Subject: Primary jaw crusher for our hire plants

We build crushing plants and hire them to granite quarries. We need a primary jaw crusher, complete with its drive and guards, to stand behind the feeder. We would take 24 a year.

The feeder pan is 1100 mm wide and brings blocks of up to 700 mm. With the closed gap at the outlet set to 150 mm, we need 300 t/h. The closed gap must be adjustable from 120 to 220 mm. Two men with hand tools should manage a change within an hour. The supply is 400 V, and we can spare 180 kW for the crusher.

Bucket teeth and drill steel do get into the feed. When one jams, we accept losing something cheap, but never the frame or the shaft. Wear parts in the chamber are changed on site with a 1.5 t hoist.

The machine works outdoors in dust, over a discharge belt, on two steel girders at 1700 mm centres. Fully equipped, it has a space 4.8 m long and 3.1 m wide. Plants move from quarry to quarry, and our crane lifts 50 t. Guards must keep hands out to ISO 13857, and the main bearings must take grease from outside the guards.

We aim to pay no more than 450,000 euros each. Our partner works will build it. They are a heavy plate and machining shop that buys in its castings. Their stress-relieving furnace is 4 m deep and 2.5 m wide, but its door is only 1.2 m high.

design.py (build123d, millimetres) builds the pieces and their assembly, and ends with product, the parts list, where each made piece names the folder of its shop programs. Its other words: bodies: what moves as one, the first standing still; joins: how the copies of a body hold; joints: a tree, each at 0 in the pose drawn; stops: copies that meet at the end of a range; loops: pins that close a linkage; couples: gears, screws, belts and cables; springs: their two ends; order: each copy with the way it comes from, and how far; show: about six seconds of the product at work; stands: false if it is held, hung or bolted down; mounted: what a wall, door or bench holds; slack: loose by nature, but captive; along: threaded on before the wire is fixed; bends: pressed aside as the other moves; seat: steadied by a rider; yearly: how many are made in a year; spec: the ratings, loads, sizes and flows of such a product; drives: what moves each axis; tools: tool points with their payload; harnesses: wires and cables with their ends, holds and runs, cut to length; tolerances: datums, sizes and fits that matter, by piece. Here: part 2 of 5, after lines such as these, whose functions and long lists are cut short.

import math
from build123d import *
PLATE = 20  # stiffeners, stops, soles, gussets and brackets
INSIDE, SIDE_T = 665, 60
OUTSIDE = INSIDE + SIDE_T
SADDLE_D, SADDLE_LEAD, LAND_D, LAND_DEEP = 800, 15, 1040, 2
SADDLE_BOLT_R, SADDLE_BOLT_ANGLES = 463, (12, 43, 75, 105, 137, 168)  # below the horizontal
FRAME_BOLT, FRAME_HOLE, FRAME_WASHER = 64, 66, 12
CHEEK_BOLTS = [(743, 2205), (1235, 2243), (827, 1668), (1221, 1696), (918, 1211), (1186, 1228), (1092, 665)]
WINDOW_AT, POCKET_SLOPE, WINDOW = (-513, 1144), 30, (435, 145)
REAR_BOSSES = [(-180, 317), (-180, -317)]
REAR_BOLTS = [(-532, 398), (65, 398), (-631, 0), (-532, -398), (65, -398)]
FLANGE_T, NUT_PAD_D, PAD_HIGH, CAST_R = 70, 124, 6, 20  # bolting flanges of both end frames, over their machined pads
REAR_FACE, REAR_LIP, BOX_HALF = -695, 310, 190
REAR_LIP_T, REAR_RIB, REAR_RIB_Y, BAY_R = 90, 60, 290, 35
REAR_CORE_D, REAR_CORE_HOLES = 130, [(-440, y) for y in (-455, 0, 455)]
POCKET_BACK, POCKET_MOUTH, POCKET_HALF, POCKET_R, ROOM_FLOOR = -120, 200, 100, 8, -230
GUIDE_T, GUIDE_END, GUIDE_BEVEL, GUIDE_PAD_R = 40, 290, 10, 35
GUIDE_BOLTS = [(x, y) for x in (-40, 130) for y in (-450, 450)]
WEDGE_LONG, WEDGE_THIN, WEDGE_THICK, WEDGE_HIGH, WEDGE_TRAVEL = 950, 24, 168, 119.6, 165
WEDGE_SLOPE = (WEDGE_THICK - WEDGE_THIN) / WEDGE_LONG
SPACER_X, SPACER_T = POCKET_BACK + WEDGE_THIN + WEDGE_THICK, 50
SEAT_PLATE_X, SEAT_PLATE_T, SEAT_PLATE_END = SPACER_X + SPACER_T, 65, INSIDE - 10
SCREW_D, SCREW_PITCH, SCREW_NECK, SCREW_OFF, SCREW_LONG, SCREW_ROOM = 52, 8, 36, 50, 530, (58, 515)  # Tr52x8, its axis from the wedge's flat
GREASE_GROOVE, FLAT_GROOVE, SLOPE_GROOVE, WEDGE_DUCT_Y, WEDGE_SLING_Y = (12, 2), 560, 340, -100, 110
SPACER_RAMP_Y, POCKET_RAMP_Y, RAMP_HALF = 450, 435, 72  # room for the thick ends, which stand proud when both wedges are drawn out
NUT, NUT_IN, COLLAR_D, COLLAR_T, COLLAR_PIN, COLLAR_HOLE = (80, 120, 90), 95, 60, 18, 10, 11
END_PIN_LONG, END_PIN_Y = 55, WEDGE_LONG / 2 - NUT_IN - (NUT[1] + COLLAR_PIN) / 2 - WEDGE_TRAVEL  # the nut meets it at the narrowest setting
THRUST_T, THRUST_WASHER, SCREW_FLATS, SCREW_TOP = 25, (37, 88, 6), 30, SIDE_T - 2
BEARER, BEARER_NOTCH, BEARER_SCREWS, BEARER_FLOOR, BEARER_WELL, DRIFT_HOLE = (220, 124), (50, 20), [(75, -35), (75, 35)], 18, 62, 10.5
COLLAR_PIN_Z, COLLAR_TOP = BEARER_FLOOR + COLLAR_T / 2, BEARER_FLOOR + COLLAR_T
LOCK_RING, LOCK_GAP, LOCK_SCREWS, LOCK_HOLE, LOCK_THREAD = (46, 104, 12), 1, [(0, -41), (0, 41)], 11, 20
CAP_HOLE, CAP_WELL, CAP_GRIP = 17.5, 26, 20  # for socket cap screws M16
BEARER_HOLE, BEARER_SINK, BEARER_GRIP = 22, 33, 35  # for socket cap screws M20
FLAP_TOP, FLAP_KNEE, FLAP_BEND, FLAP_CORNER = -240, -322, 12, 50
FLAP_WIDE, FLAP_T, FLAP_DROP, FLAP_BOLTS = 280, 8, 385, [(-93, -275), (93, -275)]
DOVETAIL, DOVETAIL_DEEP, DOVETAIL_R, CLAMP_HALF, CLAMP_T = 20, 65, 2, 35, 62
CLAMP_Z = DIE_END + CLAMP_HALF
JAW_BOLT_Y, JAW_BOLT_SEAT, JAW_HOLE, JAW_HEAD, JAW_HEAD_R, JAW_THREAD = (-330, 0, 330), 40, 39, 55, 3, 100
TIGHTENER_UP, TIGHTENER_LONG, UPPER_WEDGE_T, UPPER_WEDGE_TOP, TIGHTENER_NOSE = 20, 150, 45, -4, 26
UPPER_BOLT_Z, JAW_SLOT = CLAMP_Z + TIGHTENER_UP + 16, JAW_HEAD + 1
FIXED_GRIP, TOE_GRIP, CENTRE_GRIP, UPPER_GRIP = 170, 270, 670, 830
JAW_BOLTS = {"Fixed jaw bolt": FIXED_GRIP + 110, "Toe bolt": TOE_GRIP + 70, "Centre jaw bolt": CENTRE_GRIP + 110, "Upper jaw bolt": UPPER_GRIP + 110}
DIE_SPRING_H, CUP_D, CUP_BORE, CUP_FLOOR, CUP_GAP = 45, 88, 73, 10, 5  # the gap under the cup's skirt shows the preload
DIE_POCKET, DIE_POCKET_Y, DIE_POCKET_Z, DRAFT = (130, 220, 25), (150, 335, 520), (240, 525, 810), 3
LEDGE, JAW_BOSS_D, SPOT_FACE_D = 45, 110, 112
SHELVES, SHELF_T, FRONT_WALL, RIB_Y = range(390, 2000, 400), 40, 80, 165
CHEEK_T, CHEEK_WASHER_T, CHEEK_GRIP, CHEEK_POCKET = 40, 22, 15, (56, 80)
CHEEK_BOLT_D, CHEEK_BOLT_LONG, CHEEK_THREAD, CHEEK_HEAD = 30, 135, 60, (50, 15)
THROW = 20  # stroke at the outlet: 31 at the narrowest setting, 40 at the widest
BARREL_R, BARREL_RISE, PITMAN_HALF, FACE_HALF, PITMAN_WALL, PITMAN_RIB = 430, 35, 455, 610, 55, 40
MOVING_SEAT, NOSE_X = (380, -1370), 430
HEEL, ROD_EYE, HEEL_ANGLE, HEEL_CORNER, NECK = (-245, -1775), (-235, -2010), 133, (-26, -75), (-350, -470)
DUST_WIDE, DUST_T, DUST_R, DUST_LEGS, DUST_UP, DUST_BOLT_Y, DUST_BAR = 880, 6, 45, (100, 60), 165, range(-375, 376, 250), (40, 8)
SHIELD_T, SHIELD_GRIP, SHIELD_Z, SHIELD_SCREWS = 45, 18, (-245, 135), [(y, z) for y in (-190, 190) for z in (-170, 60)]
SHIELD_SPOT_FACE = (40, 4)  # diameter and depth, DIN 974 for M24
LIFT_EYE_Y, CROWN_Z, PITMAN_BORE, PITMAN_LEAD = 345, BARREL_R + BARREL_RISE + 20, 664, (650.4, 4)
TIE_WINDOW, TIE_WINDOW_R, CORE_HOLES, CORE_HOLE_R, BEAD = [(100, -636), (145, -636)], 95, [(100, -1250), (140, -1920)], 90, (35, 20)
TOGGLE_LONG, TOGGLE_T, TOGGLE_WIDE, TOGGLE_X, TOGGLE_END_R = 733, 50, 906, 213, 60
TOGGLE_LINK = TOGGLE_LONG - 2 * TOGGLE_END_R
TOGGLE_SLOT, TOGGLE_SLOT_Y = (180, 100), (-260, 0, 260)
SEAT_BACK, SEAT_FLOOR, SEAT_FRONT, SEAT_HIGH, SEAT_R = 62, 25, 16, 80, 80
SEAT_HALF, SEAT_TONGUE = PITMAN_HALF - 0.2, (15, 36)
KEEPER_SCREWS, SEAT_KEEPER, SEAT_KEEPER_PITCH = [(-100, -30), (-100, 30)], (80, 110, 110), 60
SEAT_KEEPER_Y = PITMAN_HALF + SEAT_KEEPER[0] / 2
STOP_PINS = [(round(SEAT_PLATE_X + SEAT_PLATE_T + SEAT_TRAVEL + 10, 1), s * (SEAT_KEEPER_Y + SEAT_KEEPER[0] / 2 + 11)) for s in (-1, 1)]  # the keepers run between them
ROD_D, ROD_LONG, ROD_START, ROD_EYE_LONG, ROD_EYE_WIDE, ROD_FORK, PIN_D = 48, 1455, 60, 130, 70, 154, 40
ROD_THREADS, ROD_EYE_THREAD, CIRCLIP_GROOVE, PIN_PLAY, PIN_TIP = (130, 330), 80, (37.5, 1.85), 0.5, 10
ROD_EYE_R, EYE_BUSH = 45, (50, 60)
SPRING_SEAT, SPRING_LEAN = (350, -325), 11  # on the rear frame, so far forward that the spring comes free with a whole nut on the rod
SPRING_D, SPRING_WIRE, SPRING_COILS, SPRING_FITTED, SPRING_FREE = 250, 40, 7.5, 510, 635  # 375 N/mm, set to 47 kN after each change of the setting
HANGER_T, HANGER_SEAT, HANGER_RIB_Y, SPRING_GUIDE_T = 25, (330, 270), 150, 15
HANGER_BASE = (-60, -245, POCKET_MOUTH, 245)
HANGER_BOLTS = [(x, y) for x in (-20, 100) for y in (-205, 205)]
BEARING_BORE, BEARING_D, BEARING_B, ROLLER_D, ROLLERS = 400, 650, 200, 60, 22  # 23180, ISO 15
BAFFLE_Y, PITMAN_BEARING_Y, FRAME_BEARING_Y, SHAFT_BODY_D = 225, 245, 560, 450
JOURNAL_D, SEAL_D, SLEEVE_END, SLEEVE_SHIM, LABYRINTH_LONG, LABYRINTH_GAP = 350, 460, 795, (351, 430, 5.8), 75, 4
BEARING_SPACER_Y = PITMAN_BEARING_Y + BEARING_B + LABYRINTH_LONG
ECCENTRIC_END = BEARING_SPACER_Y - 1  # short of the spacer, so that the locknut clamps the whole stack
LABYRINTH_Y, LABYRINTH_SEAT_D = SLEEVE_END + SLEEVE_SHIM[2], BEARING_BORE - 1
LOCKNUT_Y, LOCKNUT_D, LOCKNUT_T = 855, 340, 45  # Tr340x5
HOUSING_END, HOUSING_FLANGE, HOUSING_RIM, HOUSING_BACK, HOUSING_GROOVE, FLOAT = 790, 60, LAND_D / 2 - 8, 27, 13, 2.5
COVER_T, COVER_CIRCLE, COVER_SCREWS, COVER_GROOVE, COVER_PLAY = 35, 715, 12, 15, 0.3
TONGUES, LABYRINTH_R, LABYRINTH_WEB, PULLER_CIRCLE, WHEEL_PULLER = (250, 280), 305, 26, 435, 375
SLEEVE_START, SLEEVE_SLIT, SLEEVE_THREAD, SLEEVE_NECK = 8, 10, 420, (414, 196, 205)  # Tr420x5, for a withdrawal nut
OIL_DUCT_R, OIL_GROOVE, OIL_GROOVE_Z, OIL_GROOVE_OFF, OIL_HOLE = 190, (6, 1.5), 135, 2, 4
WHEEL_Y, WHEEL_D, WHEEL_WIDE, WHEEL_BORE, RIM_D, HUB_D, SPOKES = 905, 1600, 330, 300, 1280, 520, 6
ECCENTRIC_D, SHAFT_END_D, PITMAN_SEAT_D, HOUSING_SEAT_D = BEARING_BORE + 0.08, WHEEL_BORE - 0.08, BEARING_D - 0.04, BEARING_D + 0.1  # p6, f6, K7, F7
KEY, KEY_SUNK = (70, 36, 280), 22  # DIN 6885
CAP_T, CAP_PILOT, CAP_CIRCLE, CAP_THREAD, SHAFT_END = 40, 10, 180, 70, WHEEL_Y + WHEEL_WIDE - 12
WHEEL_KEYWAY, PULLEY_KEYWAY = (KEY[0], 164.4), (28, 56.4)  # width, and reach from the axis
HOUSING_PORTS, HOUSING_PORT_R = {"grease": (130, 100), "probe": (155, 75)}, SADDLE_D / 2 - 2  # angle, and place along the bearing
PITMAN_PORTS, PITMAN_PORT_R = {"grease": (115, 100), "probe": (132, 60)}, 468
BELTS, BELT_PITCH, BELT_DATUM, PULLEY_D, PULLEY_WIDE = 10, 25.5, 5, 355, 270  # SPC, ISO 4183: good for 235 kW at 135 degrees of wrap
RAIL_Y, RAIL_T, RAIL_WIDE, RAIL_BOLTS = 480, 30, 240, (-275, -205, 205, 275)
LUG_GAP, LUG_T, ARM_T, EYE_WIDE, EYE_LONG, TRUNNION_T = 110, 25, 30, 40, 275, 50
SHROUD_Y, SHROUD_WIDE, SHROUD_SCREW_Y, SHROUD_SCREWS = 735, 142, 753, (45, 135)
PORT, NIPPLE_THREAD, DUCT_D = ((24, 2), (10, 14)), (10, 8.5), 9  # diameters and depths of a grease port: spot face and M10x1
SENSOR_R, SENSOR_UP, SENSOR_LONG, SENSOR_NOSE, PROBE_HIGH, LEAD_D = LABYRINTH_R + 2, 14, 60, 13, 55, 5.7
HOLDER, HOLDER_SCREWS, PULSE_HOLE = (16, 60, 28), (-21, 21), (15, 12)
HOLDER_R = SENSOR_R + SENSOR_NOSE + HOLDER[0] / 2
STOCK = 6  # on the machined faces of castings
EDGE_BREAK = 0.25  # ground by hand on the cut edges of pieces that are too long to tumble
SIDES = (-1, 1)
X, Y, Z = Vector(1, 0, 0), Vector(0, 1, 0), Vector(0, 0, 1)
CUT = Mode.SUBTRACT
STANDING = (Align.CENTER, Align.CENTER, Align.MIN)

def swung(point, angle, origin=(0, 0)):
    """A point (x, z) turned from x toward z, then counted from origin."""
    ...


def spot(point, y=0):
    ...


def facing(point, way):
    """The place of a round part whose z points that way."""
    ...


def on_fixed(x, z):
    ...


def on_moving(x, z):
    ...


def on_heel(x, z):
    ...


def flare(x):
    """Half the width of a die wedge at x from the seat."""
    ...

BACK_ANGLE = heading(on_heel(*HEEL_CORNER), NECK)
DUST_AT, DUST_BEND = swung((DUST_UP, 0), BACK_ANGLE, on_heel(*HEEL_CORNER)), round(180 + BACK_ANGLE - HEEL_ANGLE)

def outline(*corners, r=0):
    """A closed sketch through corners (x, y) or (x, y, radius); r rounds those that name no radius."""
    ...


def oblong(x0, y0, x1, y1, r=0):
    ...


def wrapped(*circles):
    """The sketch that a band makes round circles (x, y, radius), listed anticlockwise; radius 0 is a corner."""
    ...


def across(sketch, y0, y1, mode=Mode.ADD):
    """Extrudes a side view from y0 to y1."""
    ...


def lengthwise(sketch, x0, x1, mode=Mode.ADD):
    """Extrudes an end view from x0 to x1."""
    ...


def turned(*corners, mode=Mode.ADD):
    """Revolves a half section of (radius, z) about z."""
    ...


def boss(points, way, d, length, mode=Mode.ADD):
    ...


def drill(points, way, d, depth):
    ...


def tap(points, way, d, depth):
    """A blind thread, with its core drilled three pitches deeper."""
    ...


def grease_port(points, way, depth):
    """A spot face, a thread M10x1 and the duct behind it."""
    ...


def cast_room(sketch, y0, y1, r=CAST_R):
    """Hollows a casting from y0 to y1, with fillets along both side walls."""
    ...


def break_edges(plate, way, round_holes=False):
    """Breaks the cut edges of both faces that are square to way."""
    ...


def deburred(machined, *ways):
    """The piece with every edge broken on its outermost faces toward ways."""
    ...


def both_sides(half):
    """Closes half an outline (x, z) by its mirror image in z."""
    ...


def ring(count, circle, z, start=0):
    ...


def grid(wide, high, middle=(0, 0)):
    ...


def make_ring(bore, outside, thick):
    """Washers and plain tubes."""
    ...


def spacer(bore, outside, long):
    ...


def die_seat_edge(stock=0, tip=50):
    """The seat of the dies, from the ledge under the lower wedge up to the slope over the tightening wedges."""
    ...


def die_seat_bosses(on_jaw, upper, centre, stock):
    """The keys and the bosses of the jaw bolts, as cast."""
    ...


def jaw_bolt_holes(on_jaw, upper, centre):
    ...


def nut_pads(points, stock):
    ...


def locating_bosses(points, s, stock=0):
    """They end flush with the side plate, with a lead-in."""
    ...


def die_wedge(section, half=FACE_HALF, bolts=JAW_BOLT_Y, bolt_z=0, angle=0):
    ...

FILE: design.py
def make_lower_wedge():
    return die_wedge(outline((0, -LEDGE), (CLAMP_T, -LEDGE), (CLAMP_T, flare(CLAMP_T)), (0, flare(0))))


def make_centre_wedge():
    return die_wedge(outline((8, -flare(8)), (CLAMP_T, -flare(CLAMP_T)), (CLAMP_T, flare(CLAMP_T)), (8, flare(8))))


def upper_wedge_seats():
    """From and to, along y, of the recesses in which the tightening wedges lie."""
    return [(y - TIGHTENER_LONG / 2 - 0.2, y + TIGHTENER_LONG / 2 + 0.2) for y in JAW_BOLT_Y]


def make_upper_wedge():
    """Spreads the push of three tightening wedges along the die's dovetail."""
    top = UPPER_WEDGE_TOP + 6
    with BuildPart() as wedge:
        across(outline((3, -flare(3)), (UPPER_WEDGE_T, -flare(UPPER_WEDGE_T)), (UPPER_WEDGE_T, top), (3, top)), -FACE_HALF, FACE_HALF)
        chamfer(wedge.edges().filter_by(Axis.Y), 2 * EDGE_BREAK)
        for span in upper_wedge_seats():
            across(oblong(0, UPPER_WEDGE_TOP, CLAMP_T, top), *span, CUT)
    return wedge.part


def make_tightening_wedge():
    """Its bolt draws it down the slope of the seat; its nose holds the upper wedge in."""
    under, nose = UPPER_WEDGE_TOP, UPPER_WEDGE_TOP - TIGHTENER_NOSE
    section = outline((8, under), (UPPER_WEDGE_T, under), (UPPER_WEDGE_T, nose), (CLAMP_T, nose), (CLAMP_T, TIGHTENER_UP + flare(CLAMP_T)), (8, TIGHTENER_UP + flare(8)))
    return die_wedge(section, TIGHTENER_LONG / 2, [0], UPPER_BOLT_Z - CLAMP_Z, DOVETAIL)


def make_spring_cup():
    """Keeps grit out of a stack of disc springs."""
    hole, bore, r, skirt = JAW_HOLE / 2, CUP_BORE / 2, CUP_D / 2, CUP_GAP - DIE_SPRING_H
    with BuildPart() as cup:
        turned((hole, 0), (bore, 0, 0.8), (bore, skirt + 1), (bore + 1, skirt), (r - 1, skirt), (r, skirt + 1), (r, CUP_FLOOR - 3), (r - 3, CUP_FLOOR), (hole, CUP_FLOOR))
    return cup.part


def square_head_bolt(d, length, square, high):
    r = d / 2
    with BuildPart() as bolt:
        with BuildSketch():
            RectangleRounded(square, square, JAW_HEAD_R)
        extrude(amount=high)
        turned((0, 1), (0, -length), (r - 3, -length), (r, 3 - length), (r, 0, 1.2), (r + 4, 0), (r + 4, 1))
    return bolt.part


def jaw_bolt(length):
    return square_head_bolt(36, length, JAW_HEAD, 22)


def make_fixed_jaw_bolt():
    return jaw_bolt(JAW_BOLTS["Fixed jaw bolt"])


def make_toe_bolt():
    return jaw_bolt(JAW_BOLTS["Toe bolt"])


def make_centre_jaw_bolt():
    return jaw_bolt(JAW_BOLTS["Centre jaw bolt"])


def make_upper_jaw_bolt():
    return jaw_bolt(JAW_BOLTS["Upper jaw bolt"])


def make_cheek_bolt():
    return square_head_bolt(CHEEK_BOLT_D, CHEEK_BOLT_LONG, *CHEEK_HEAD)


def make_cheek_washer():
    return spacer(31, 60, CHEEK_WASHER_T)


def cheek_plate(shape, bolts, sling, s):
    """The back lies on y = 0, against the side plate on side s."""
    with BuildPart() as liner:
        with BuildSketch(Plane.XZ):
            add(shape)
        extrude(amount=CHEEK_T, taper=DRAFT)
        for points, r in ((bolts, 17), ([sling], 25)):
            with Locations(*[facing(spot(p), -Y) for p in points]):
                Cone(r, r + 2, CHEEK_T, align=STANDING, mode=CUT)
        with BuildPart(mode=Mode.PRIVATE) as pocket:  # the bolt's square head locks in it, 10 under the wear face
            with BuildSketch(Plane.XZ.offset(CHEEK_GRIP)):
                RectangleRounded(*CHEEK_POCKET, 10)
            extrude(amount=CHEEK_T, taper=-DRAFT / 2)
            fillet(pocket.faces().sort_by(Axis.Y)[-1].edges(), 2)
        with Locations(*[spot(p) for p in bolts]):
            add(pocket.part, mode=CUT)
        if s < 0:
            mirror(about=Plane.XZ, mode=Mode.REPLACE)
    return liner.part


def upper_cheek(s):
    shape = outline((680, 1385), on_fixed(60, 105), on_fixed(60, 1000), (1435, 2494, 60), (520, 2450), (520, 2295), (470, 2235), r=10)
    return cheek_plate(shape, CHEEK_BOLTS[:4], (1100, 2400), s)


def lower_cheek(s):
    shape = outline((930, 380), on_fixed(60, -955), on_fixed(60, 100), (681, 1380), r=10)
    return cheek_plate(shape, CHEEK_BOLTS[4:], (1055, 1335), s)


def make_near_upper_cheek():
    return deburred(upper_cheek(-1), -Y)


def make_far_upper_cheek():
    return deburred(upper_cheek(1), Y)


def make_near_lower_cheek():
    return lower_cheek(-1)


def make_far_lower_cheek():
    return lower_cheek(1)


# Rear frame and setting gear


def wedge_pocket(stock=0):
    return both_sides([(POCKET_BACK + stock, stock - POCKET_HALF, POCKET_R), (POCKET_MOUTH + 10, stock - POCKET_HALF)])


def rear_casting(stock=0):
    """A box beam between two flanges, with stock on the faces that are machined."""
    lip, wall, cheek, side = REAR_FACE + REAR_LIP_T, BOX_HALF - PAD_HIGH, INSIDE - FLANGE_T + PAD_HIGH, INSIDE + stock
    flange = [(REAR_FACE - stock, -REAR_LIP), (REAR_FACE, -REAR_LIP), (-600, -478, 70), (135, -478, 70), (POCKET_MOUTH, -BOX_HALF, 40)]
    room = [(-800, -300, 30), (REAR_FACE - 8, -300, 30), (REAR_FACE - 8, -90, 140), (ROOM_FLOOR, -90, 45)]
    bay = [(-800, 600, 50), (-800, REAR_LIP, 50), (lip, REAR_LIP, 45), (lip, wall, 70), (300, wall, 50), (300, 600, 50)]
    over_ribs = [(-800, 600, 0), (-800, REAR_LIP, 0), (-100, REAR_LIP, 100), (POCKET_MOUTH, wall + 40, 0), (300, wall + 40, 0), (300, 600, 0)]
    with BuildPart(mode=Mode.PRIVATE) as casting:
        across(outline(*both_sides(flange[not stock:])), -side, side)
        for y0, y1 in ((-cheek, -RIB_Y - REAR_RIB), (-RIB_Y, RIB_Y), (RIB_Y + REAR_RIB, cheek)):  # three rooms with flared mouths
            cast_room(outline(*both_sides(room)), y0, y1)
        for k in SIDES:
            for y0, y1 in ((-cheek, -REAR_RIB_Y - REAR_RIB), (-REAR_RIB_Y, REAR_RIB_Y), (REAR_RIB_Y + REAR_RIB, cheek)):  # the ribs between them keep the pocket from gaping
                cast_room(outline(*[(x, k * z, r) for x, z, r in bay]), y0, y1, BAY_R)
            across(outline(*[(x, k * z, r) for x, z, r in over_ribs]), -400, 400, CUT)
            for bolts in (GUIDE_BOLTS[::2], GUIDE_BOLTS[1::2]):
                extrude(Pos(0, 0, k * wall) * wrapped(*[(x, y, GUIDE_PAD_R) for x, y in bolts]), amount=PAD_HIGH + stock, dir=k * Z)
        extrude(Pos(0, 0, -wall) * oblong(*HANGER_BASE[:2], POCKET_MOUTH - 5, HANGER_BASE[3], 15), amount=PAD_HIGH + stock, dir=-Z)
        for s in SIDES:
            locating_bosses(REAR_BOSSES, s, stock)
        nut_pads(REAR_BOLTS, stock)
        across(outline(*wedge_pocket(stock)), -side, side, CUT)
        ramp = Plane((POCKET_BACK, -POCKET_RAMP_Y, 0), x_dir=(1, -WEDGE_SLOPE, 0), z_dir=(WEDGE_SLOPE, 1, 0))
        extrude(ramp * oblong(0, -RAMP_HALF, WEDGE_THICK, RAMP_HALF, POCKET_R), amount=OUTSIDE - POCKET_RAMP_Y, both=True, mode=CUT)
        drill([(x, y, -BOX_HALF - BAY_R) for x, y in REAR_CORE_HOLES], Z, REAR_CORE_D, 2 * (BOX_HALF + BAY_R))  # core and sling holes
    return casting.part


def rear_threads():
    """Places, way, size and depth: for spring hanger, motor rails, flap and screw bearer."""
    return [([(x, y, -BOX_HALF) for x, y in HANGER_BOLTS], Z, 24, 42),
            ([(REAR_FACE, s * RAIL_Y, z) for s in SIDES for z in RAIL_BOLTS], X, 24, 36),
            ([(REAR_FACE, y, z) for y, z in FLAP_BOLTS], X, 20, 34),
            ([(POCKET_BACK + SCREW_OFF - x, INSIDE, z) for x, z in BEARER_SCREWS], -Y, 20, 40)]


def make_rear_frame():
    with BuildPart() as rear:
        add(rear_casting())
        lips = rear.faces().sort_by(Axis.X)[0].edges().sort_by(SortBy.LENGTH)[-2:]
        pads = rear.faces().filter_by(Axis.Y).filter_by(lambda face: round(abs(face.center().Y)) == INSIDE - FLANGE_T)
        chamfer(lips + pads.edges(), EDGE_BREAK)
        for s in SIDES:
            drill([spot(p, s * INSIDE) for p in REAR_BOLTS], -s * Y, FRAME_HOLE, FLANGE_T)
        drill([(x, y, -BOX_HALF) for x, y in GUIDE_BOLTS], Z, 26, 2 * BOX_HALF)
        for threads in rear_threads():
            tap(*threads)
        grease_port([(ROOM_FLOOR, 0, 0)], X, POCKET_BACK - ROOM_FLOOR)  # feeds the wedges
    return rear.part


def make_rod_flap():
    """Hangs behind the end of the tension rod; its flange lies on x = 0, on the rear frame."""
    knee = (0, FLAP_KNEE)
    outer_knee = (-FLAP_T, knee[1] - FLAP_T * math.tan(math.radians(POCKET_SLOPE / 2)))
    with BuildPart() as flap:
        across(outline((0, FLAP_TOP), (*knee, FLAP_BEND), swung((0, -FLAP_DROP), POCKET_SLOPE, knee), swung((-FLAP_T, -FLAP_DROP), POCKET_SLOPE, knee),
                       (*outer_knee, FLAP_BEND + FLAP_T), (-FLAP_T, FLAP_TOP)), -FLAP_WIDE / 2, FLAP_WIDE / 2)
        fillet(flap.edges().filter_by(lambda edge: abs(edge.length - FLAP_T) < 0.01).sort_by(Axis.Z)[:2], FLAP_CORNER)
        rim = flap.faces().filter_by(lambda face: any(abs(edge.length - FLAP_T) < 0.01 for edge in face.edges()))
        chamfer(rim.edges().filter_by(lambda edge: abs(edge.length - FLAP_T) > 0.01), EDGE_BREAK)
        drill([(0, y, z) for y, z in FLAP_BOLTS], -X, 22, FLAP_T)
    return flap.part


def make_guide_plate():
    half = GUIDE_T / 2
    with BuildPart() as guide:  # the bevel clears the root of the pocket
        across(outline((POCKET_BACK, -half), (GUIDE_END, -half), (GUIDE_END, half), (POCKET_BACK + GUIDE_BEVEL, half), (POCKET_BACK, half - GUIDE_BEVEL)), 1 - INSIDE, INSIDE - 1)
        drill([(x, y, -half) for x, y in GUIDE_BOLTS], Z, 24, GUIDE_T)  # M24
        drill([(x, y, -half) for x, y in STOP_PINS], Z, 20, GUIDE_T)
    return guide.part


def grease_groove(long):
    """Corners (y, z, radius) of a groove along a wedge."""
    return both_sides([(-long / 2, -GREASE_GROOVE[0] / 2, 5), (long / 2, -GREASE_GROOVE[0] / 2, 5)])


def make_setting_wedge():
    end, middle = WEDGE_LONG / 2, (WEDGE_THIN + WEDGE_THICK) / 2
    slope = Plane((middle, 0, 0), x_dir=(WEDGE_SLOPE, 1, 0), z_dir=(1, -WEDGE_SLOPE, 0))
    with BuildPart() as wedge:
        extrude(outline((0, -end), (WEDGE_THIN, -end), (WEDGE_THICK, end), (0, end)), amount=WEDGE_HIGH / 2, both=True)
        drill([(SCREW_OFF, end, 0)], -Y, *SCREW_ROOM)
        drill([(SCREW_OFF, END_PIN_Y, WEDGE_HIGH / 2)], -Z, DRIFT_HOLE, WEDGE_HIGH)  # the screw's end pin is driven through here
        with BuildSketch(Plane((SCREW_OFF, end - NUT_IN, -NUT[2] / 2))):
            RectangleRounded(NUT[0], NUT[1], 10)
        extrude(amount=WEDGE_HIGH, mode=CUT)
        extrude(Plane.YZ * outline(*grease_groove(FLAT_GROOVE)), amount=GREASE_GROOVE[1], both=True, mode=CUT)
        extrude(slope * outline(*grease_groove(SLOPE_GROOVE)), amount=GREASE_GROOVE[1], both=True, mode=CUT)
        drill([(0, WEDGE_DUCT_Y, 0)], X, 8, middle)  # grease passes from the rear frame's nipple to all three sliding faces
        tap([(SCREW_OFF, WEDGE_SLING_Y, WEDGE_HIGH / 2)], -Z, 12, 21)  # for an eye bolt
    return wedge.part


def make_setting_nut():
    with BuildPart() as nut:  # Tr52x8
        with BuildSketch():
            RectangleRounded(NUT[0] - 0.4, NUT[1] - 0.1, 11)
        extrude(amount=NUT[2] / 2, both=True)
        drill([(0, -NUT[1] / 2, 0)], Y, SCREW_D, NUT[1])
    return nut.part


def screw_section(top):
    r, neck, flange, face = SCREW_D / 2, SCREW_NECK / 2, THRUST_WASHER[1] / 2, -THRUST_WASHER[2]
    return outline((0, top), (0, -SCREW_LONG), (r - 5, -SCREW_LONG), (r, 5 - SCREW_LONG), (r, -THRUST_T, 2), (flange, -THRUST_T), (flange, face - 1), (flange - 1, face), (neck, face, 0.8), (neck, top))


def make_setting_screw():
    """Its solid flange lies on the thrust washer and holds the wedge in; the pinned collar only draws it back."""
    with BuildPart() as screw:  # Tr52x8
        revolve(Plane.XZ * screw_section(COLLAR_TOP), Axis.Z)
        with BuildSketch():
            RegularPolygon(SCREW_FLATS / 2, 6, major_radius=False)
        extrude(amount=SCREW_TOP)
        drill([(-SCREW_NECK / 2, 0, COLLAR_PIN_Z)], X, COLLAR_PIN, SCREW_NECK)
        drill([(0, -SCREW_D / 2, END_PIN_Y - INSIDE)], Y, COLLAR_PIN, SCREW_D)
    return screw.part


def make_thrust_washer():
    return spacer(*THRUST_WASHER)


def make_screw_collar():
    """Its hole clears the pin, so that the wedge's thrust never reaches the pin."""
    with BuildPart() as collar:
        with Locations((0, 0, -COLLAR_T / 2)):
            add(spacer(SCREW_NECK + 0.1, COLLAR_D, COLLAR_T))
        drill([(0, -COLLAR_D / 2, 0)], Y, COLLAR_HOLE, COLLAR_D)
    return collar.part


def make_lock_ring():
    """Clamps the collar on the floor of the bearer's well, so that the setting stays."""
    with BuildPart() as lock:
        add(make_ring(*LOCK_RING))
        drill(LOCK_SCREWS, Z, LOCK_HOLE, LOCK_RING[2])
    return lock.part


def make_screw_bearer():
    """Lies in the window and takes the setting screw's thrust."""
    high, recess = SIDE_T, COLLAR_TOP - LOCK_GAP
    with BuildPart() as bearer:
        with BuildSketch():
            RectangleRounded(*BEARER, 6)
            with GridLocations(BEARER[0], 0, 2, 1):  # notches for a pry bar
                SlotOverall(*BEARER_NOTCH, mode=CUT)
        extrude(amount=high)
        with Locations((0, 0, high)):
            CounterBoreHole(SCREW_NECK / 2 + 0.1, BEARER_WELL / 2, high - BEARER_FLOOR)
            with Locations(*BEARER_SCREWS):
                CounterBoreHole(BEARER_HOLE / 2, BEARER_SINK / 2, high - BEARER_GRIP)
        drill([(0, 0, recess)], Z, LOCK_RING[1] + LOCK_GAP, high)
        tap([(x, y, recess) for x, y in LOCK_SCREWS], -Z, 10, LOCK_THREAD)
        drill([(-BEARER[0] / 2, 0, COLLAR_PIN_Z)], X, DRIFT_HOLE, BEARER[0])  # the collar's pin is driven through here
    return bearer.part


def seat_pocket():
    """Corners (y, z, radius) and floor of the pocket for the toggle seat."""
    return both_sides([(s * (PITMAN_HALF + SEAT_TONGUE[0] + 10), -SEAT_HIGH / 2, 10) for s in SIDES]), TOGGLE_X - SEAT_BACK - SEAT_PLATE_X


def keeper_screws(x):
    return [(x, y, z) for y, z in grid(2 * SEAT_KEEPER_Y, SEAT_KEEPER_PITCH)]


def seat_spacer_threads():
    """Places, way, size and depth: for the near screw bearer, and for keepers and seat plate."""
    return [([(x - SCREW_OFF, -INSIDE, z) for x, z in BEARER_SCREWS], Y, 20, 40), (keeper_screws(SPACER_T), -X, 16, 32)]


def make_seat_spacer():
    """Slides on the near wedge; a thicker one makes up for worn dies."""
    with BuildPart() as plate:
        ramp = [((INSIDE - SPACER_RAMP_Y) * WEDGE_SLOPE, INSIDE), (0, SPACER_RAMP_Y)]
        extrude(outline((0, -INSIDE), (SPACER_T, -INSIDE), (SPACER_T, INSIDE), *ramp), amount=WEDGE_HIGH / 2, both=True)
        for threads in seat_spacer_threads():
            tap(*threads)
    return plate.part


def eye_bolt_threads():
    """Places, way, size and depth: for the eye bolt that draws the seat plate through the window."""
    return [([(SEAT_PLATE_T / 2, s * SEAT_PLATE_END, 0)], -s * Y, 16, 32) for s in SIDES]


def make_seat_plate():
    pocket, floor = seat_pocket()
    with BuildPart() as plate:
        across(oblong(0, -WEDGE_HIGH / 2, SEAT_PLATE_T, WEDGE_HIGH / 2), -SEAT_PLATE_END, SEAT_PLATE_END)
        lengthwise(outline(*pocket), floor, SEAT_PLATE_T, CUT)
        drill(keeper_screws(0), X, CAP_HOLE, SEAT_PLATE_T)
        for threads in eye_bolt_threads():
            tap(*threads)
    return plate.part


# Toggle and return set


def make_toggle_seat():
    """The trough is wider than the toggle's end, which rolls in it dry. The keepers hold it by a tongue at each end."""
    half, (long, high) = SEAT_HIGH / 2 - 0.05, SEAT_TONGUE
    with BuildPart() as seat:
        across(oblong(-SEAT_BACK, -half, -SEAT_FRONT, half), -SEAT_HALF, SEAT_HALF)
        across(oblong(-SEAT_BACK, -half, high - SEAT_BACK, half), -SEAT_HALF - long, SEAT_HALF + long)
        drill([(SEAT_R - SEAT_FLOOR, -SEAT_HALF, 0)], Y, 2 * SEAT_R, 2 * SEAT_HALF)
    return seat.part


def make_toggle_plate():
    """Its ends are hardened, and bear 930 MPa in their seats at the rated force."""
    with BuildPart() as toggle:
        across(wrapped((0, 0, TOGGLE_END_R), (TOGGLE_LINK, 0, TOGGLE_END_R)), -TOGGLE_WIDE / 2, TOGGLE_WIDE / 2)
        Box(2 * TOGGLE_LONG, TOGGLE_WIDE, TOGGLE_T, mode=Mode.INTERSECT)
        with BuildSketch():
            with Locations(*[(TOGGLE_LINK / 2, y) for y in TOGGLE_SLOT_Y]):  # it buckles here on tramp iron
                SlotOverall(*TOGGLE_SLOT)
        extrude(amount=TOGGLE_T, both=True, mode=CUT)
    return toggle.part


def make_toggle_keeper():
    with BuildPart() as keeper:
        across(oblong(-130, -62, 35, 62, 15), -PLATE / 2, PLATE / 2)
        with Locations((SEAT_TONGUE[1] / 2 - SEAT_BACK, 0, 0)):  # window for the seat's tongue
            Box(SEAT_TONGUE[1] + 0.6, PLATE, SEAT_HIGH + 1, mode=CUT)
        drill([spot(p, -PLATE / 2) for p in KEEPER_SCREWS], Y, 22, PLATE)
    return keeper.part


def make_seat_keeper():
    with BuildPart() as keeper:
        Box(*SEAT_KEEPER, align=STANDING)
        with Locations((0, 0, SEAT_KEEPER[2])), GridLocations(0, SEAT_KEEPER_PITCH, 1, 2):
            CounterBoreHole(CAP_HOLE / 2, CAP_WELL / 2, SEAT_KEEPER[2] - CAP_GRIP)
    return keeper.part


def make_dust_flap():
    """Curls from the pitman's back onto the toggle, and keeps grit from the seat"""
    (fixed, free), r = DUST_LEGS, DUST_R - DUST_T / 2
    with BuildPart() as flap:
        with BuildSketch(Plane.XZ):
            with BuildLine():
                leg = Line((DUST_BAR[0] / 2, DUST_T / 2), (DUST_BAR[0] / 2 - fixed, DUST_T / 2))
                curl = JernArc(leg @ 1, leg % 1, r, -DUST_BEND)
                PolarLine(curl @ 1, free, direction=curl % 1)
            trace(line_width=DUST_T)
        extrude(amount=DUST_WIDE / 2, both=True)
        drill([(0, y) for y in DUST_BOLT_Y], Z, 13.5, DUST_T)
    return flap.part


def make_flap_bar():
    with BuildPart() as bar:
        Box(DUST_BAR[0], DUST_WIDE, DUST_BAR[1], align=STANDING)
        drill([(0, y) for y in DUST_BOLT_Y], Z, 13.5, DUST_BAR[1])
    return bar.part


def make_rod_eye():
    with BuildPart() as eye:
        across(wrapped((0, 0, ROD_EYE_R), *[(ROD_EYE_LONG, k * ROD_EYE_R, 0) for k in SIDES]), -ROD_EYE_WIDE / 2, ROD_EYE_WIDE / 2)
        drill([(0, -ROD_EYE_WIDE / 2, 0)], Y, EYE_BUSH[0], ROD_EYE_WIDE)
        for d, deep in (NIPPLE_THREAD, (DUCT_D, ROD_EYE_R)):
            drill([(0, 0, ROD_EYE_R)], -Z, d, deep)
        tap([(ROD_EYE_LONG, 0, 0)], -X, ROD_D, ROD_EYE_THREAD)
    return eye.part


def make_tension_rod():
    with BuildPart() as rod:  # M48 at both ends
        Cylinder(ROD_D / 2, ROD_LONG, align=STANDING)
        chamfer(rod.edges().filter_by(GeomType.CIRCLE), 4)
    return rod.part


def headed_pin(grip):
    """A drive fit under the head, and a groove for a circlip DIN 471 40 x 1.75"""
    r, neck, end, root = PIN_D / 2 - 0.05, PIN_D / 2 + 0.02, -grip - PIN_TIP, CIRCLIP_GROOVE[0] / 2
    near, far = -grip - PIN_PLAY, -grip - PIN_PLAY - CIRCLIP_GROOVE[1]
    with BuildPart() as pin:
        turned((0, 8), (0, end), (r - 2, end), (r, end + 3), (r, far), (root, far), (root, near), (r, near), (r, -LUG_T), (neck, 1 - LUG_T), (neck, 0), (25, 0), (25, 7), (24, 8))
    return pin.part


def make_rod_pin():
    return headed_pin(ROD_FORK)


def make_return_spring():
    return make_ring(SPRING_D - 2 * SPRING_WIRE, SPRING_D, SPRING_FITTED)  # keeps the toggle in its seats at full speed


def make_spring_guide():
    bore, spigot, rim = ROD_D / 2 + 0.5, SPRING_D / 2 - SPRING_WIRE - 3, SPRING_D / 2
    with BuildPart() as guide:  # the recess takes a thrust bearing 51210
        turned((bore, -48), (bore + 2, -50), (spigot - 8, -50), (spigot, -30), (spigot, 0, 2), (rim - 1, 0), (rim, 1), (rim, 19), (rim - 1, 20), (60, 30), (40.5, 30), (39.5, 29),
               (39.5, SPRING_GUIDE_T), (bore, SPRING_GUIDE_T))
    return guide.part


def make_hanger_base():
    with BuildPart() as base:
        extrude(oblong(*HANGER_BASE, 15), amount=HANGER_T, dir=-Z)
        break_edges(base, Z)
        drill([(x, y, 0) for x, y in HANGER_BOLTS], -Z, 26, HANGER_T)
    return base.part


def make_hanger_seat():
    with BuildPart() as seat:  # the rod's eye passes through the window
        with BuildSketch(Plane.YZ):
            RectangleRounded(*HANGER_SEAT, 15)
            RectangleRounded(80, 100, 12, mode=CUT)
        extrude(amount=HANGER_T)
        break_edges(seat, X)
    return seat.part


def make_hanger_rib():
    top, tail = -BOX_HALF - HANGER_T - SPRING_SEAT[1], HANGER_BASE[0] + 10 - SPRING_SEAT[0]
    with BuildPart() as rib:
        across(outline((-top * math.tan(math.radians(SPRING_LEAN)), top), (tail, top), (tail, top - 25), swung((-25, -120), SPRING_LEAN), swung((0, -120), SPRING_LEAN)), -PLATE / 2, PLATE / 2)
        break_edges(rib, Y)
    return rib.part


def make_rod_bush():
    """Centres the spring on the hanger and lets the rod rock in it"""
    bore, spigot = ROD_D / 2 + 0.5, SPRING_D / 2 - SPRING_WIRE - 3
    with BuildPart() as bush:
        extrude(oblong(-39.5, -49.5, 39.5, 49.5, 12), amount=HANGER_T - 5, dir=-Z)
        turned((0, 0), (spigot, 0), (spigot, 15), (spigot - 6, 30), (0, 30))
        turned((0, 5 - HANGER_T), (bore + 2.5, 5 - HANGER_T), (bore, -4), (bore, 4), (bore + 3, 30), (0, 30), mode=CUT)
    return bush.part


# Pitman and shaft line


def heel_groove(stock=0):
    """Corners (x, z) of the groove for the toggle seat."""
    return [on_heel(*p) for p in both_sides([(0, stock - SEAT_HIGH / 2), (stock - SEAT_BACK, stock - SEAT_HIGH / 2)])]


def pitman_ports():
    """Places and way in of the grease ports over both bearings, and of the ports for their probes."""
    return [([spot(swung((PITMAN_PORT_R + PORT[0][1], 0), angle), s * (PITMAN_BEARING_Y + y)) for s in SIDES], spot(swung((-1, 0), angle))) for angle, y in PITMAN_PORTS.values()]


def pitman_threads():
    """Places, way, size and depth: for lifting eyes, protection plate, dust flap, covers and toggle keepers."""
    on_sides = [p[:2] for p in ring(COVER_SCREWS, COVER_CIRCLE, 0, 15)] + [on_heel(*p) for p in KEEPER_SCREWS]
    return [([(0, s * LIFT_EYE_Y, CROWN_Z) for s in SIDES], -Z, 56, 88),
            ([(NOSE_X, y, z) for y, z in SHIELD_SCREWS], -X, 24, 48),
            ([spot(DUST_AT, y) for y in DUST_BOLT_Y], spot(swung((0, -1), BACK_ANGLE)), 12, 25),
            *[([spot(p, s * PITMAN_HALF) for p in on_sides], -s * Y, 20, 36) for s in SIDES]]


def pitman_windows(wider=0):
    """The slot for the tie rod, and two core holes."""
    return [wrapped(*[(x, z, TIE_WINDOW_R + wider) for x, z in TIE_WINDOW]), *[Pos(p) * Face(Wire.make_circle(CORE_HOLE_R + wider)) for p in CORE_HOLES]]

def pitman_casting(stock=0):
    """Hollow and ribbed, with the bearing barrel on top and stock on the faces that are machined"""
    nose = NOSE_X + stock
    seat = [on_moving(*p) for p in die_seat_edge(stock, nose - MOVING_SEAT[0])]
    back_of_face, toe, side, pad = MOVING_SEAT[0] - 80, -2530, PITMAN_HALF - PAD_HIGH, PITMAN_HALF + stock
    rib_in, rib_out, wall = RIB_Y - PITMAN_RIB / 2, RIB_Y + PITMAN_RIB / 2, side - PITMAN_WALL
    room = outline((-300, -420), (-118, -1735), (-55, -1900), (10, -2045), (215, -2320), (back_of_face, -2320), (back_of_face, -420), r=35)
    with BuildPart(mode=Mode.PRIVATE) as casting:
        across(outline(*seat, (nose, SHIELD_Z[1] - 1.7 * stock), (360, 255), (-420, -40), (*NECK, 200), (*on_heel(*HEEL_CORNER), 30), (*on_heel(-26, 70), 10), (-245, -1890, 40),
                       (-40, -2075, 100), (155, -2350, 60), (155, -2480, 30), (290, toe, 60), (seat[0][0], toe, 30)), -side, side)
        boss([(0, -pad, BARREL_RISE)], Y, 2 * BARREL_R - 2, 2 * pad)
        across(wrapped(*[(*on_heel(*p), 26) for p in KEEPER_SCREWS]), -pad, pad)
        cast_room(room, -rib_in, rib_in)
        for s in SIDES:
            cast_room(room, s * rib_out, s * wall)
            across(outline(*seat, (nose, -180), (390, -180, 20), (back_of_face, -310, 60), (back_of_face, -2490, 30), (330, toe, 30), (seat[0][0], toe, 30)), s * side, s * FACE_HALF)
            for z in (-1000, -1680, -2200):  # ribs behind the wings of the die seat
                extrude(Pos(0, 0, z) * outline((back_of_face, s * side), (back_of_face, s * (FACE_HALF - 10)), (90, s * side)), amount=50, dir=Z)
            across(wrapped((*ROD_EYE, 52), (-40, -2060, 0), (-225, -1885, 0)), s * (ROD_EYE_WIDE / 2 + 4), s * (ROD_FORK / 2 - 3))
            boss([spot(ROD_EYE, s * (ROD_EYE_WIDE / 2 + 1 - stock))], s * Y, 80, (ROD_FORK - ROD_EYE_WIDE) / 2 - 1 + 2 * stock)
        for ports in pitman_ports():
            boss(*ports, 50, 30)
        boss([(0, s * LIFT_EYE_Y, CROWN_Z + stock) for s in SIDES], -Z, 130, 50)
        drill([(0, -pad, 0)], Y, PITMAN_SEAT_D - 2 * stock, 2 * pad)  # bored through: the shaft slides in with both bearings on it
        revolve(outline(*both_sides([(0, BAFFLE_Y), (BEARING_D / 2 - STOCK - 1, BAFFLE_Y), (PITMAN_BORE / 2, BAFFLE_Y - 50)])), Axis.Y, mode=CUT)
        for window, bead in zip(pitman_windows(), pitman_windows(BEAD[0])):
            for s in SIDES:
                across(bead, s * (rib_in - BEAD[1]), s * (rib_out + BEAD[1]))
                across(bead, s * (wall - BEAD[1]), s * side)
            across(window, -side, side, CUT)
        across(outline(*heel_groove(stock)), -pad, pad, CUT)
        die_seat_bosses(on_moving, UPPER_GRIP, CENTRE_GRIP, stock)
    return casting.part


def make_pitman():
    with BuildPart() as pitman:
        add(pitman_casting())
        for threads in pitman_threads():
            tap(*threads)
        for ports in pitman_ports():
            grease_port(*ports, PITMAN_PORT_R - BEARING_D / 2 + 20)
        for s in SIDES:
            drill([(0, s * PITMAN_HALF, 0)], -s * Y, *PITMAN_LEAD)
        drill([spot(ROD_EYE, -ROD_FORK / 2)], Y, PIN_D, ROD_FORK)
        jaw_bolt_holes(on_moving, UPPER_GRIP, CENTRE_GRIP)
    return pitman.part


def protection_casting():
    (low, high), half, floor = SHIELD_Z, FACE_HALF - 20, SHIELD_GRIP + SHIELD_SPOT_FACE[1]
    with BuildPart(mode=Mode.PRIVATE) as screw_hole:
        turned((0, 0), (13.5, 0), (14.5, floor), (27, floor, 4), (29, SHIELD_T), (0, SHIELD_T))
    with BuildPart(mode=Mode.PRIVATE) as shield:
        extrude(Plane.YZ * oblong(-half, low, half, high, 15), amount=SHIELD_T, taper=DRAFT)
        across(outline((0, low - 5), (SHIELD_T, low + 20, 8), (SHIELD_T, high - 35, 20), (0, high + 10)), -FACE_HALF, FACE_HALF, Mode.INTERSECT)
        with Locations(*[facing((0, y, z), X) for y, z in SHIELD_SCREWS]):
            add(screw_hole.part, mode=CUT)
    return shield.part


def shield_seats():
    """Places, way, diameter and depth of the spot faces under the screws' heads."""
    return [(SHIELD_T, y, z) for y, z in SHIELD_SCREWS], -X, SHIELD_SPOT_FACE[0], SHIELD_T - SHIELD_GRIP


def make_protection_plate():
    with BuildPart() as shield:
        add(protection_casting())
        drill(*shield_seats())
    return shield.part


def shaft_sections():
    """Half sections (radius, z) of the journals with thread and flywheel seats, and of the eccentric."""
    r, j, n, w = ECCENTRIC_D / 2, JOURNAL_D / 2, LOCKNUT_D / 2, SHAFT_END_D / 2
    journal = [(0, SHAFT_END), (w - 4, SHAFT_END), (w, SHAFT_END - 8), (w, WHEEL_Y, 3), (n, WHEEL_Y), (n, LOCKNUT_Y - 15, 2), (j - 2, LOCKNUT_Y - 15), (j, LOCKNUT_Y - 20),
               (j, ECCENTRIC_END, 2.5), (j + 3, ECCENTRIC_END)]
    (wide, deep), oil, end, step = OIL_GROOVE, PITMAN_BEARING_Y + OIL_GROOVE_Z, PITMAN_BEARING_Y + BEARING_B, LABYRINTH_SEAT_D / 2
    groove = [(r, oil + wide / 2 + deep), (r - deep, oil + wide / 2, 1.5), (r - deep, oil - wide / 2, 1.5), (r, oil - wide / 2 - deep)]
    eccentric = [(0, ECCENTRIC_END), (step - 1, ECCENTRIC_END), (step, ECCENTRIC_END - 4), (step, end), (r, end - 3), *groove, (r, BAFFLE_Y, 8), (SHAFT_BODY_D / 2, BAFFLE_Y)]
    return outline(*both_sides(journal)), outline(*both_sides(eccentric))


def shaft_oil_ducts(s):
    """Place, way, diameter and depth of the two ducts through which oil is pumped under a pitman bearing, to float it off."""
    groove = PITMAN_BEARING_Y + OIL_GROOVE_Z
    return [([(0, 0, s * SHAFT_END)], -s * Z, DUCT_D, SHAFT_END - groove + 10), ([(0, ECCENTRIC_D / 2 - THROW, s * groove)], -Y, OIL_GROOVE[0] - 1, ECCENTRIC_D / 2 - THROW)]


def make_eccentric_shaft():
    journal, eccentric = shaft_sections()
    with BuildPart() as shaft:
        revolve(Plane.XZ * journal, Axis.Z)
        revolve(Plane.XZ.offset(THROW) * eccentric, Axis((0, -THROW, 0), Z))
        for s in SIDES:
            across(Pos(0, s * (WHEEL_Y + WHEEL_WIDE / 2)) * key_outline(), WHEEL_BORE / 2 - KEY_SUNK, WHEEL_BORE, CUT)
            tap(ring(3, CAP_CIRCLE, s * SHAFT_END, 30), -s * Z, 36, CAP_THREAD)
            grease_port([(0, 0, s * SHAFT_END)], -s * Z, 20)
            for duct in shaft_oil_ducts(s):
                drill(*duct)
    return shaft.part


def key_outline():
    return wrapped(*[(0, k * (KEY[2] - KEY[0]) / 2, KEY[0] / 2) for k in SIDES])


def make_flywheel_key():
    with BuildPart() as key:
        across(key_outline(), 0, KEY[1])
    return key.part


def make_grease_baffle():
    """Turns with the shaft behind a pitman bearing: it keeps the grease out of the barrel, and a puller takes the bearing off by it."""
    bore, hub, rim, wide = ECCENTRIC_D / 2 + 0.15, SEAL_D / 2, BEARING_D / 2 - 1.5, PITMAN_BEARING_Y - BAFFLE_Y
    with BuildPart() as baffle:
        turned((bore, 8), (bore + 8, 0), (rim - 2, 0), (rim, 2), (rim, wide - 6), (hub + 6, wide - 6), (hub, wide), (bore, wide))
    return baffle.part


def labyrinth_teeth(half, face, end):
    """Corners (radius, z) of the tongues or grooves that run from a face, from the axis outward."""
    return [p for r in TONGUES for p in ((r - half, face), (r - half, end), (r + half, end), (r + half, face))]


def bearing_cover(spigot):
    """Holds the outer ring; the grooves are the fixed half of the labyrinth"""
    bore, seat = SEAL_D / 2 + 1, BEARING_D / 2 - 0.15
    grooves = reversed(labyrinth_teeth(7, COVER_T, COVER_T - COVER_GROOVE))
    with BuildPart() as cover:
        turned((bore, 0), (300, 0), (300, -spigot), (seat - 2, -spigot), (seat, 3 - spigot), (seat, 0), (388, 0), (388, COVER_T - 3), (385, COVER_T), *grooves, (bore, COVER_T))
        drill(ring(COVER_SCREWS, COVER_CIRCLE, 0, 15), Z, 22, COVER_T)
        drill(ring(2, COVER_CIRCLE, 0, 90), Z, 20, COVER_T)  # M20, for lifting it and jacking it off
    return cover.part


def make_pitman_cover():
    return bearing_cover(PITMAN_HALF - PITMAN_BEARING_Y - BEARING_B - COVER_PLAY)


def holder_threads():
    return [(HOLDER_R, y, COVER_T) for y in HOLDER_SCREWS], -Z, 6, 14


def make_locating_cover():
    with BuildPart() as cover:
        add(bearing_cover(HOUSING_END - FRAME_BEARING_Y - BEARING_B))
        tap(*holder_threads())
    return cover.part


def make_floating_cover():
    return bearing_cover(HOUSING_END - FRAME_BEARING_Y - BEARING_B - FLOAT)  # the near bearing floats as far each way


def make_locating_ring():
    return make_ring(BEARING_D - 50, BEARING_D - 1, FLOAT)  # cut from 4 mm plate, and ground to fill the float behind the far bearing


def labyrinth(shaft, long):
    bore, web = shaft / 2 + 0.05, long - LABYRINTH_WEB
    with BuildPart() as seal:
        turned((bore, 2), (bore + 2, 0), (SEAL_D / 2, 0), (SEAL_D / 2, web), *labyrinth_teeth(5, web, web - COVER_GROOVE), (LABYRINTH_R, web), (LABYRINTH_R, long - 5),
               (LABYRINTH_R - 5, long), (bore, long))
        tap(ring(2, PULLER_CIRCLE, long, 90), -Z, 16, 24)  # for a puller
    return seal.part


def make_pitman_labyrinth():
    return labyrinth(LABYRINTH_SEAT_D, LABYRINTH_LONG)


def pulse_holes():
    """Place, way, diameter and depth of the two holes that the speed sensor counts."""
    return [([(s * LABYRINTH_R, 0, HOUSING_END + COVER_T + SENSOR_UP - LABYRINTH_Y)], -s * X, *PULSE_HOLE) for s in SIDES]


def make_frame_labyrinth():
    with BuildPart() as seal:
        add(labyrinth(JOURNAL_D, LOCKNUT_Y - LABYRINTH_Y))
        for hole in pulse_holes():
            drill(*hole)
    return seal.part


def make_sensor_holder():
    with BuildPart() as holder:
        Box(*HOLDER, align=STANDING)
        drill([(-HOLDER[0] / 2, 0, SENSOR_UP)], X, 12.5, HOLDER[0])
        drill([(0, y) for y in HOLDER_SCREWS], Z, 6.6, HOLDER[2])
    return holder.part


def make_bearing_spacer():
    """Its flange is the turning half of a frame bearing's inner labyrinth, which the old grease flushes."""
    bore, hub, long = JOURNAL_D / 2 + 0.05, SEAL_D / 2, FRAME_BEARING_Y - BEARING_SPACER_Y
    web = long - HOUSING_BACK - LABYRINTH_GAP
    with BuildPart() as collar:
        turned((bore, 3), (bore + 3, 0), (LABYRINTH_R, 0), (LABYRINTH_R, web), *reversed(labyrinth_teeth(5, web, web + HOUSING_GROOVE)), (hub, web), (hub, long - 6), (hub - 2, long), (bore, long))
    return collar.part


def taper(z):
    """Radius of the 1 : 12 bore of a frame bearing."""
    return BEARING_BORE / 2 + z / 24


def sleeve_section(stock=0):
    """Corners (radius, z), with stock in the bore and on the taper."""
    end, bore, (neck, low, high), r = SLEEVE_END - FRAME_BEARING_Y, JOURNAL_D / 2 - 0.03 - stock, SLEEVE_NECK, SLEEVE_THREAD / 2
    return [(bore, SLEEVE_START), *[(taper(z) + stock, z) for z in (SLEEVE_START, low)], (neck / 2, low), (neck / 2, high), (r, high), (r, end - 3), (r - 3, end), (bore, end)]


def sleeve_groove():
    """Corners (radius, z) of the oil groove; it is turned off centre, so that it runs out well short of the slit."""
    wide, deep = OIL_GROOVE
    floor = round(taper(OIL_GROOVE_Z) - deep, 1)
    return [(r, OIL_GROOVE_Z + z) for r, z in both_sides([(floor, -wide / 2), (floor + 10, -wide / 2)])]


def make_withdrawal_sleeve():
    """As driven home. A nut on its thread draws it out, eased by oil pumped into the groove; the shim covers the port"""
    end, z = SLEEVE_END - FRAME_BEARING_Y, OIL_GROOVE_Z
    with BuildPart() as sleeve:
        turned(*sleeve_section())
        revolve(Plane.XZ.offset(-OIL_GROOVE_OFF) * outline(*sleeve_groove()), Axis((0, OIL_GROOVE_OFF, 0), Z), mode=CUT)
        extrude(oblong(-SLEEVE_SLIT / 2, 0, SLEEVE_SLIT / 2, SEAL_D), amount=end, dir=Z, mode=CUT)
        for d, deep in (PORT[1], (DUCT_D, end - z + 5)):
            drill([(0, -OIL_DUCT_R, end)], -Z, d, deep)
        drill([(0, -taper(z), z)], Y, OIL_HOLE, taper(z) - OIL_DUCT_R)
    return sleeve.part


def make_sleeve_shim():
    return make_ring(*SLEEVE_SHIM)  # ground to suit once the sleeve is driven home, so that the labyrinth keeps its gap


def housing_ports():
    """Place, way in and depth of each port; the housing fits either side, and the two toward the chamber are plugged."""
    return [([(*swung((SADDLE_D / 2, 0), a), z)], (*swung((-1, 0), a), 0), 80) for angle, z in HOUSING_PORTS.values() for a in (angle, 180 - angle)]


def shroud_threads():
    """Place, way, size and depth of the four threads in the rim of a housing's flange."""
    return [([(*swung((HOUSING_RIM, 0), k * a), SHROUD_SCREW_Y - FRAME_BEARING_Y)], (*swung((-1, 0), k * a), 0), 10, 20) for a in SHROUD_SCREWS for k in SIDES]


def make_bearing_housing():
    bore, seat, end, back = SEAL_D / 2 + 1, SADDLE_D / 2 - 0.03, HOUSING_END - FRAME_BEARING_Y, -HOUSING_BACK
    land = OUTSIDE - LAND_DEEP - FRAME_BEARING_Y
    face, rim = land + HOUSING_FLANGE, HOUSING_RIM
    with BuildPart() as housing:  # the flange's bevel leads it down over the side plate
        turned((bore, back), *labyrinth_teeth(7, back, back + HOUSING_GROOVE), (339, back), (seat, 50), (seat, land), (rim - 15, land), (rim, land + 5), (rim, face - 5), (rim - 5, face),
               (400, face), (392, end), (BEARING_D / 2 + 2, end), (HOUSING_SEAT_D / 2, end - 5), (HOUSING_SEAT_D / 2, -FLOAT), (300, -FLOAT), (300, -6), (bore, -6))
        drill([(*swung((SADDLE_BOLT_R, 0), -a), land) for a in SADDLE_BOLT_ANGLES], Z, 45, HOUSING_FLANGE)
        drill([(0, SADDLE_BOLT_R, land)], Z, 45, HOUSING_FLANGE)  # for a shackle
        tap(ring(COVER_SCREWS, COVER_CIRCLE, end, 15), -Z, 20, 36)
        for threads in shroud_threads():
            tap(*threads)
        for port in housing_ports():
            grease_port(*port)
    return housing.part


def belt_grooves(datum, angle):
    """The rim of an SPC pulley as (radius, z), ISO 4183."""
    slope, first = math.tan(math.radians(angle / 2)), (PULLEY_WIDE - (BELTS - 1) * BELT_PITCH) / 2
    flank = [(BELT_DATUM, -1), (-19, -1), (-19, 1), (BELT_DATUM, 1)]
    return [(datum + h, first + k * BELT_PITCH + side * (9.5 + h * slope)) for k in range(BELTS) for h, side in flank]


def keyway(wide, reach, long):
    extrude(oblong(-wide / 2, 0, wide / 2, reach), amount=long, dir=Z, mode=CUT)


def flywheel_casting():
    """Six spokes, drafted from the middle plane; the window opposite the eccentric is cast full, as a counterweight"""
    r, rim, hub, bore, mid = WHEEL_D / 2 + STOCK, RIM_D / 2, HUB_D / 2, WHEEL_BORE / 2 - STOCK, WHEEL_WIDE / 2
    face = [(bore, -STOCK), (hub - 10, -STOCK), (hub, mid - 65, 20), (rim, mid - 65, 20), (rim + 10, -STOCK), (r, -STOCK)]
    with BuildPart(mode=Mode.PRIVATE) as wheel:
        turned((bore - STOCK, mid), *face, (r + STOCK, mid), *[(x, WHEEL_WIDE - z, *f) for x, z, *f in reversed(face)])
        with BuildSketch(Plane.XY.offset(mid)) as windows:
            Circle(rim - 25)
            Circle(hub + 25, mode=CUT)
            with PolarLocations(WHEEL_D / 4, SPOKES):
                Rectangle(WHEEL_D / 2, 105, mode=CUT)
            add(outline((0, 0), *[swung((0, r), k * 180 / SPOKES) for k in SIDES]), mode=CUT)
            fillet(windows.vertices(), 45)
        extrude(amount=70, both=True, taper=-DRAFT, mode=CUT)
    return wheel.part


def wheel_threads():
    """Places, way, size and depth: for a puller, under the end cap."""
    return ring(3, WHEEL_PULLER, WHEEL_WIDE, 30), -Z, 24, 48


def wheel_chamfers():
    """The pass (radius, depth) that breaks the edges where the turned faces of hub and rim meet the cast skin."""
    hub, rim = HUB_D / 2 - 11, RIM_D / 2 + 11
    return [(hub, 0), (hub + 4, 4), (rim - 4, 4), (rim, 0)]


def flywheel(grooves):
    r, bore = WHEEL_D / 2, WHEEL_BORE / 2
    face = [(bore, 5), (bore + 5, 0), *wheel_chamfers(), (r - 4, 0), (r, 4)]
    with BuildPart() as wheel:
        turned(*face, *grooves, *[(x, WHEEL_WIDE - z) for x, z in reversed(face)])
        add(flywheel_casting(), mode=Mode.INTERSECT)
        keyway(*WHEEL_KEYWAY, WHEEL_WIDE)
        tap(*wheel_threads())
    return wheel.part


def make_plain_flywheel():
    return flywheel([])


def make_grooved_flywheel():
    return flywheel(belt_grooves(WHEEL_D / 2 - BELT_DATUM, 38))
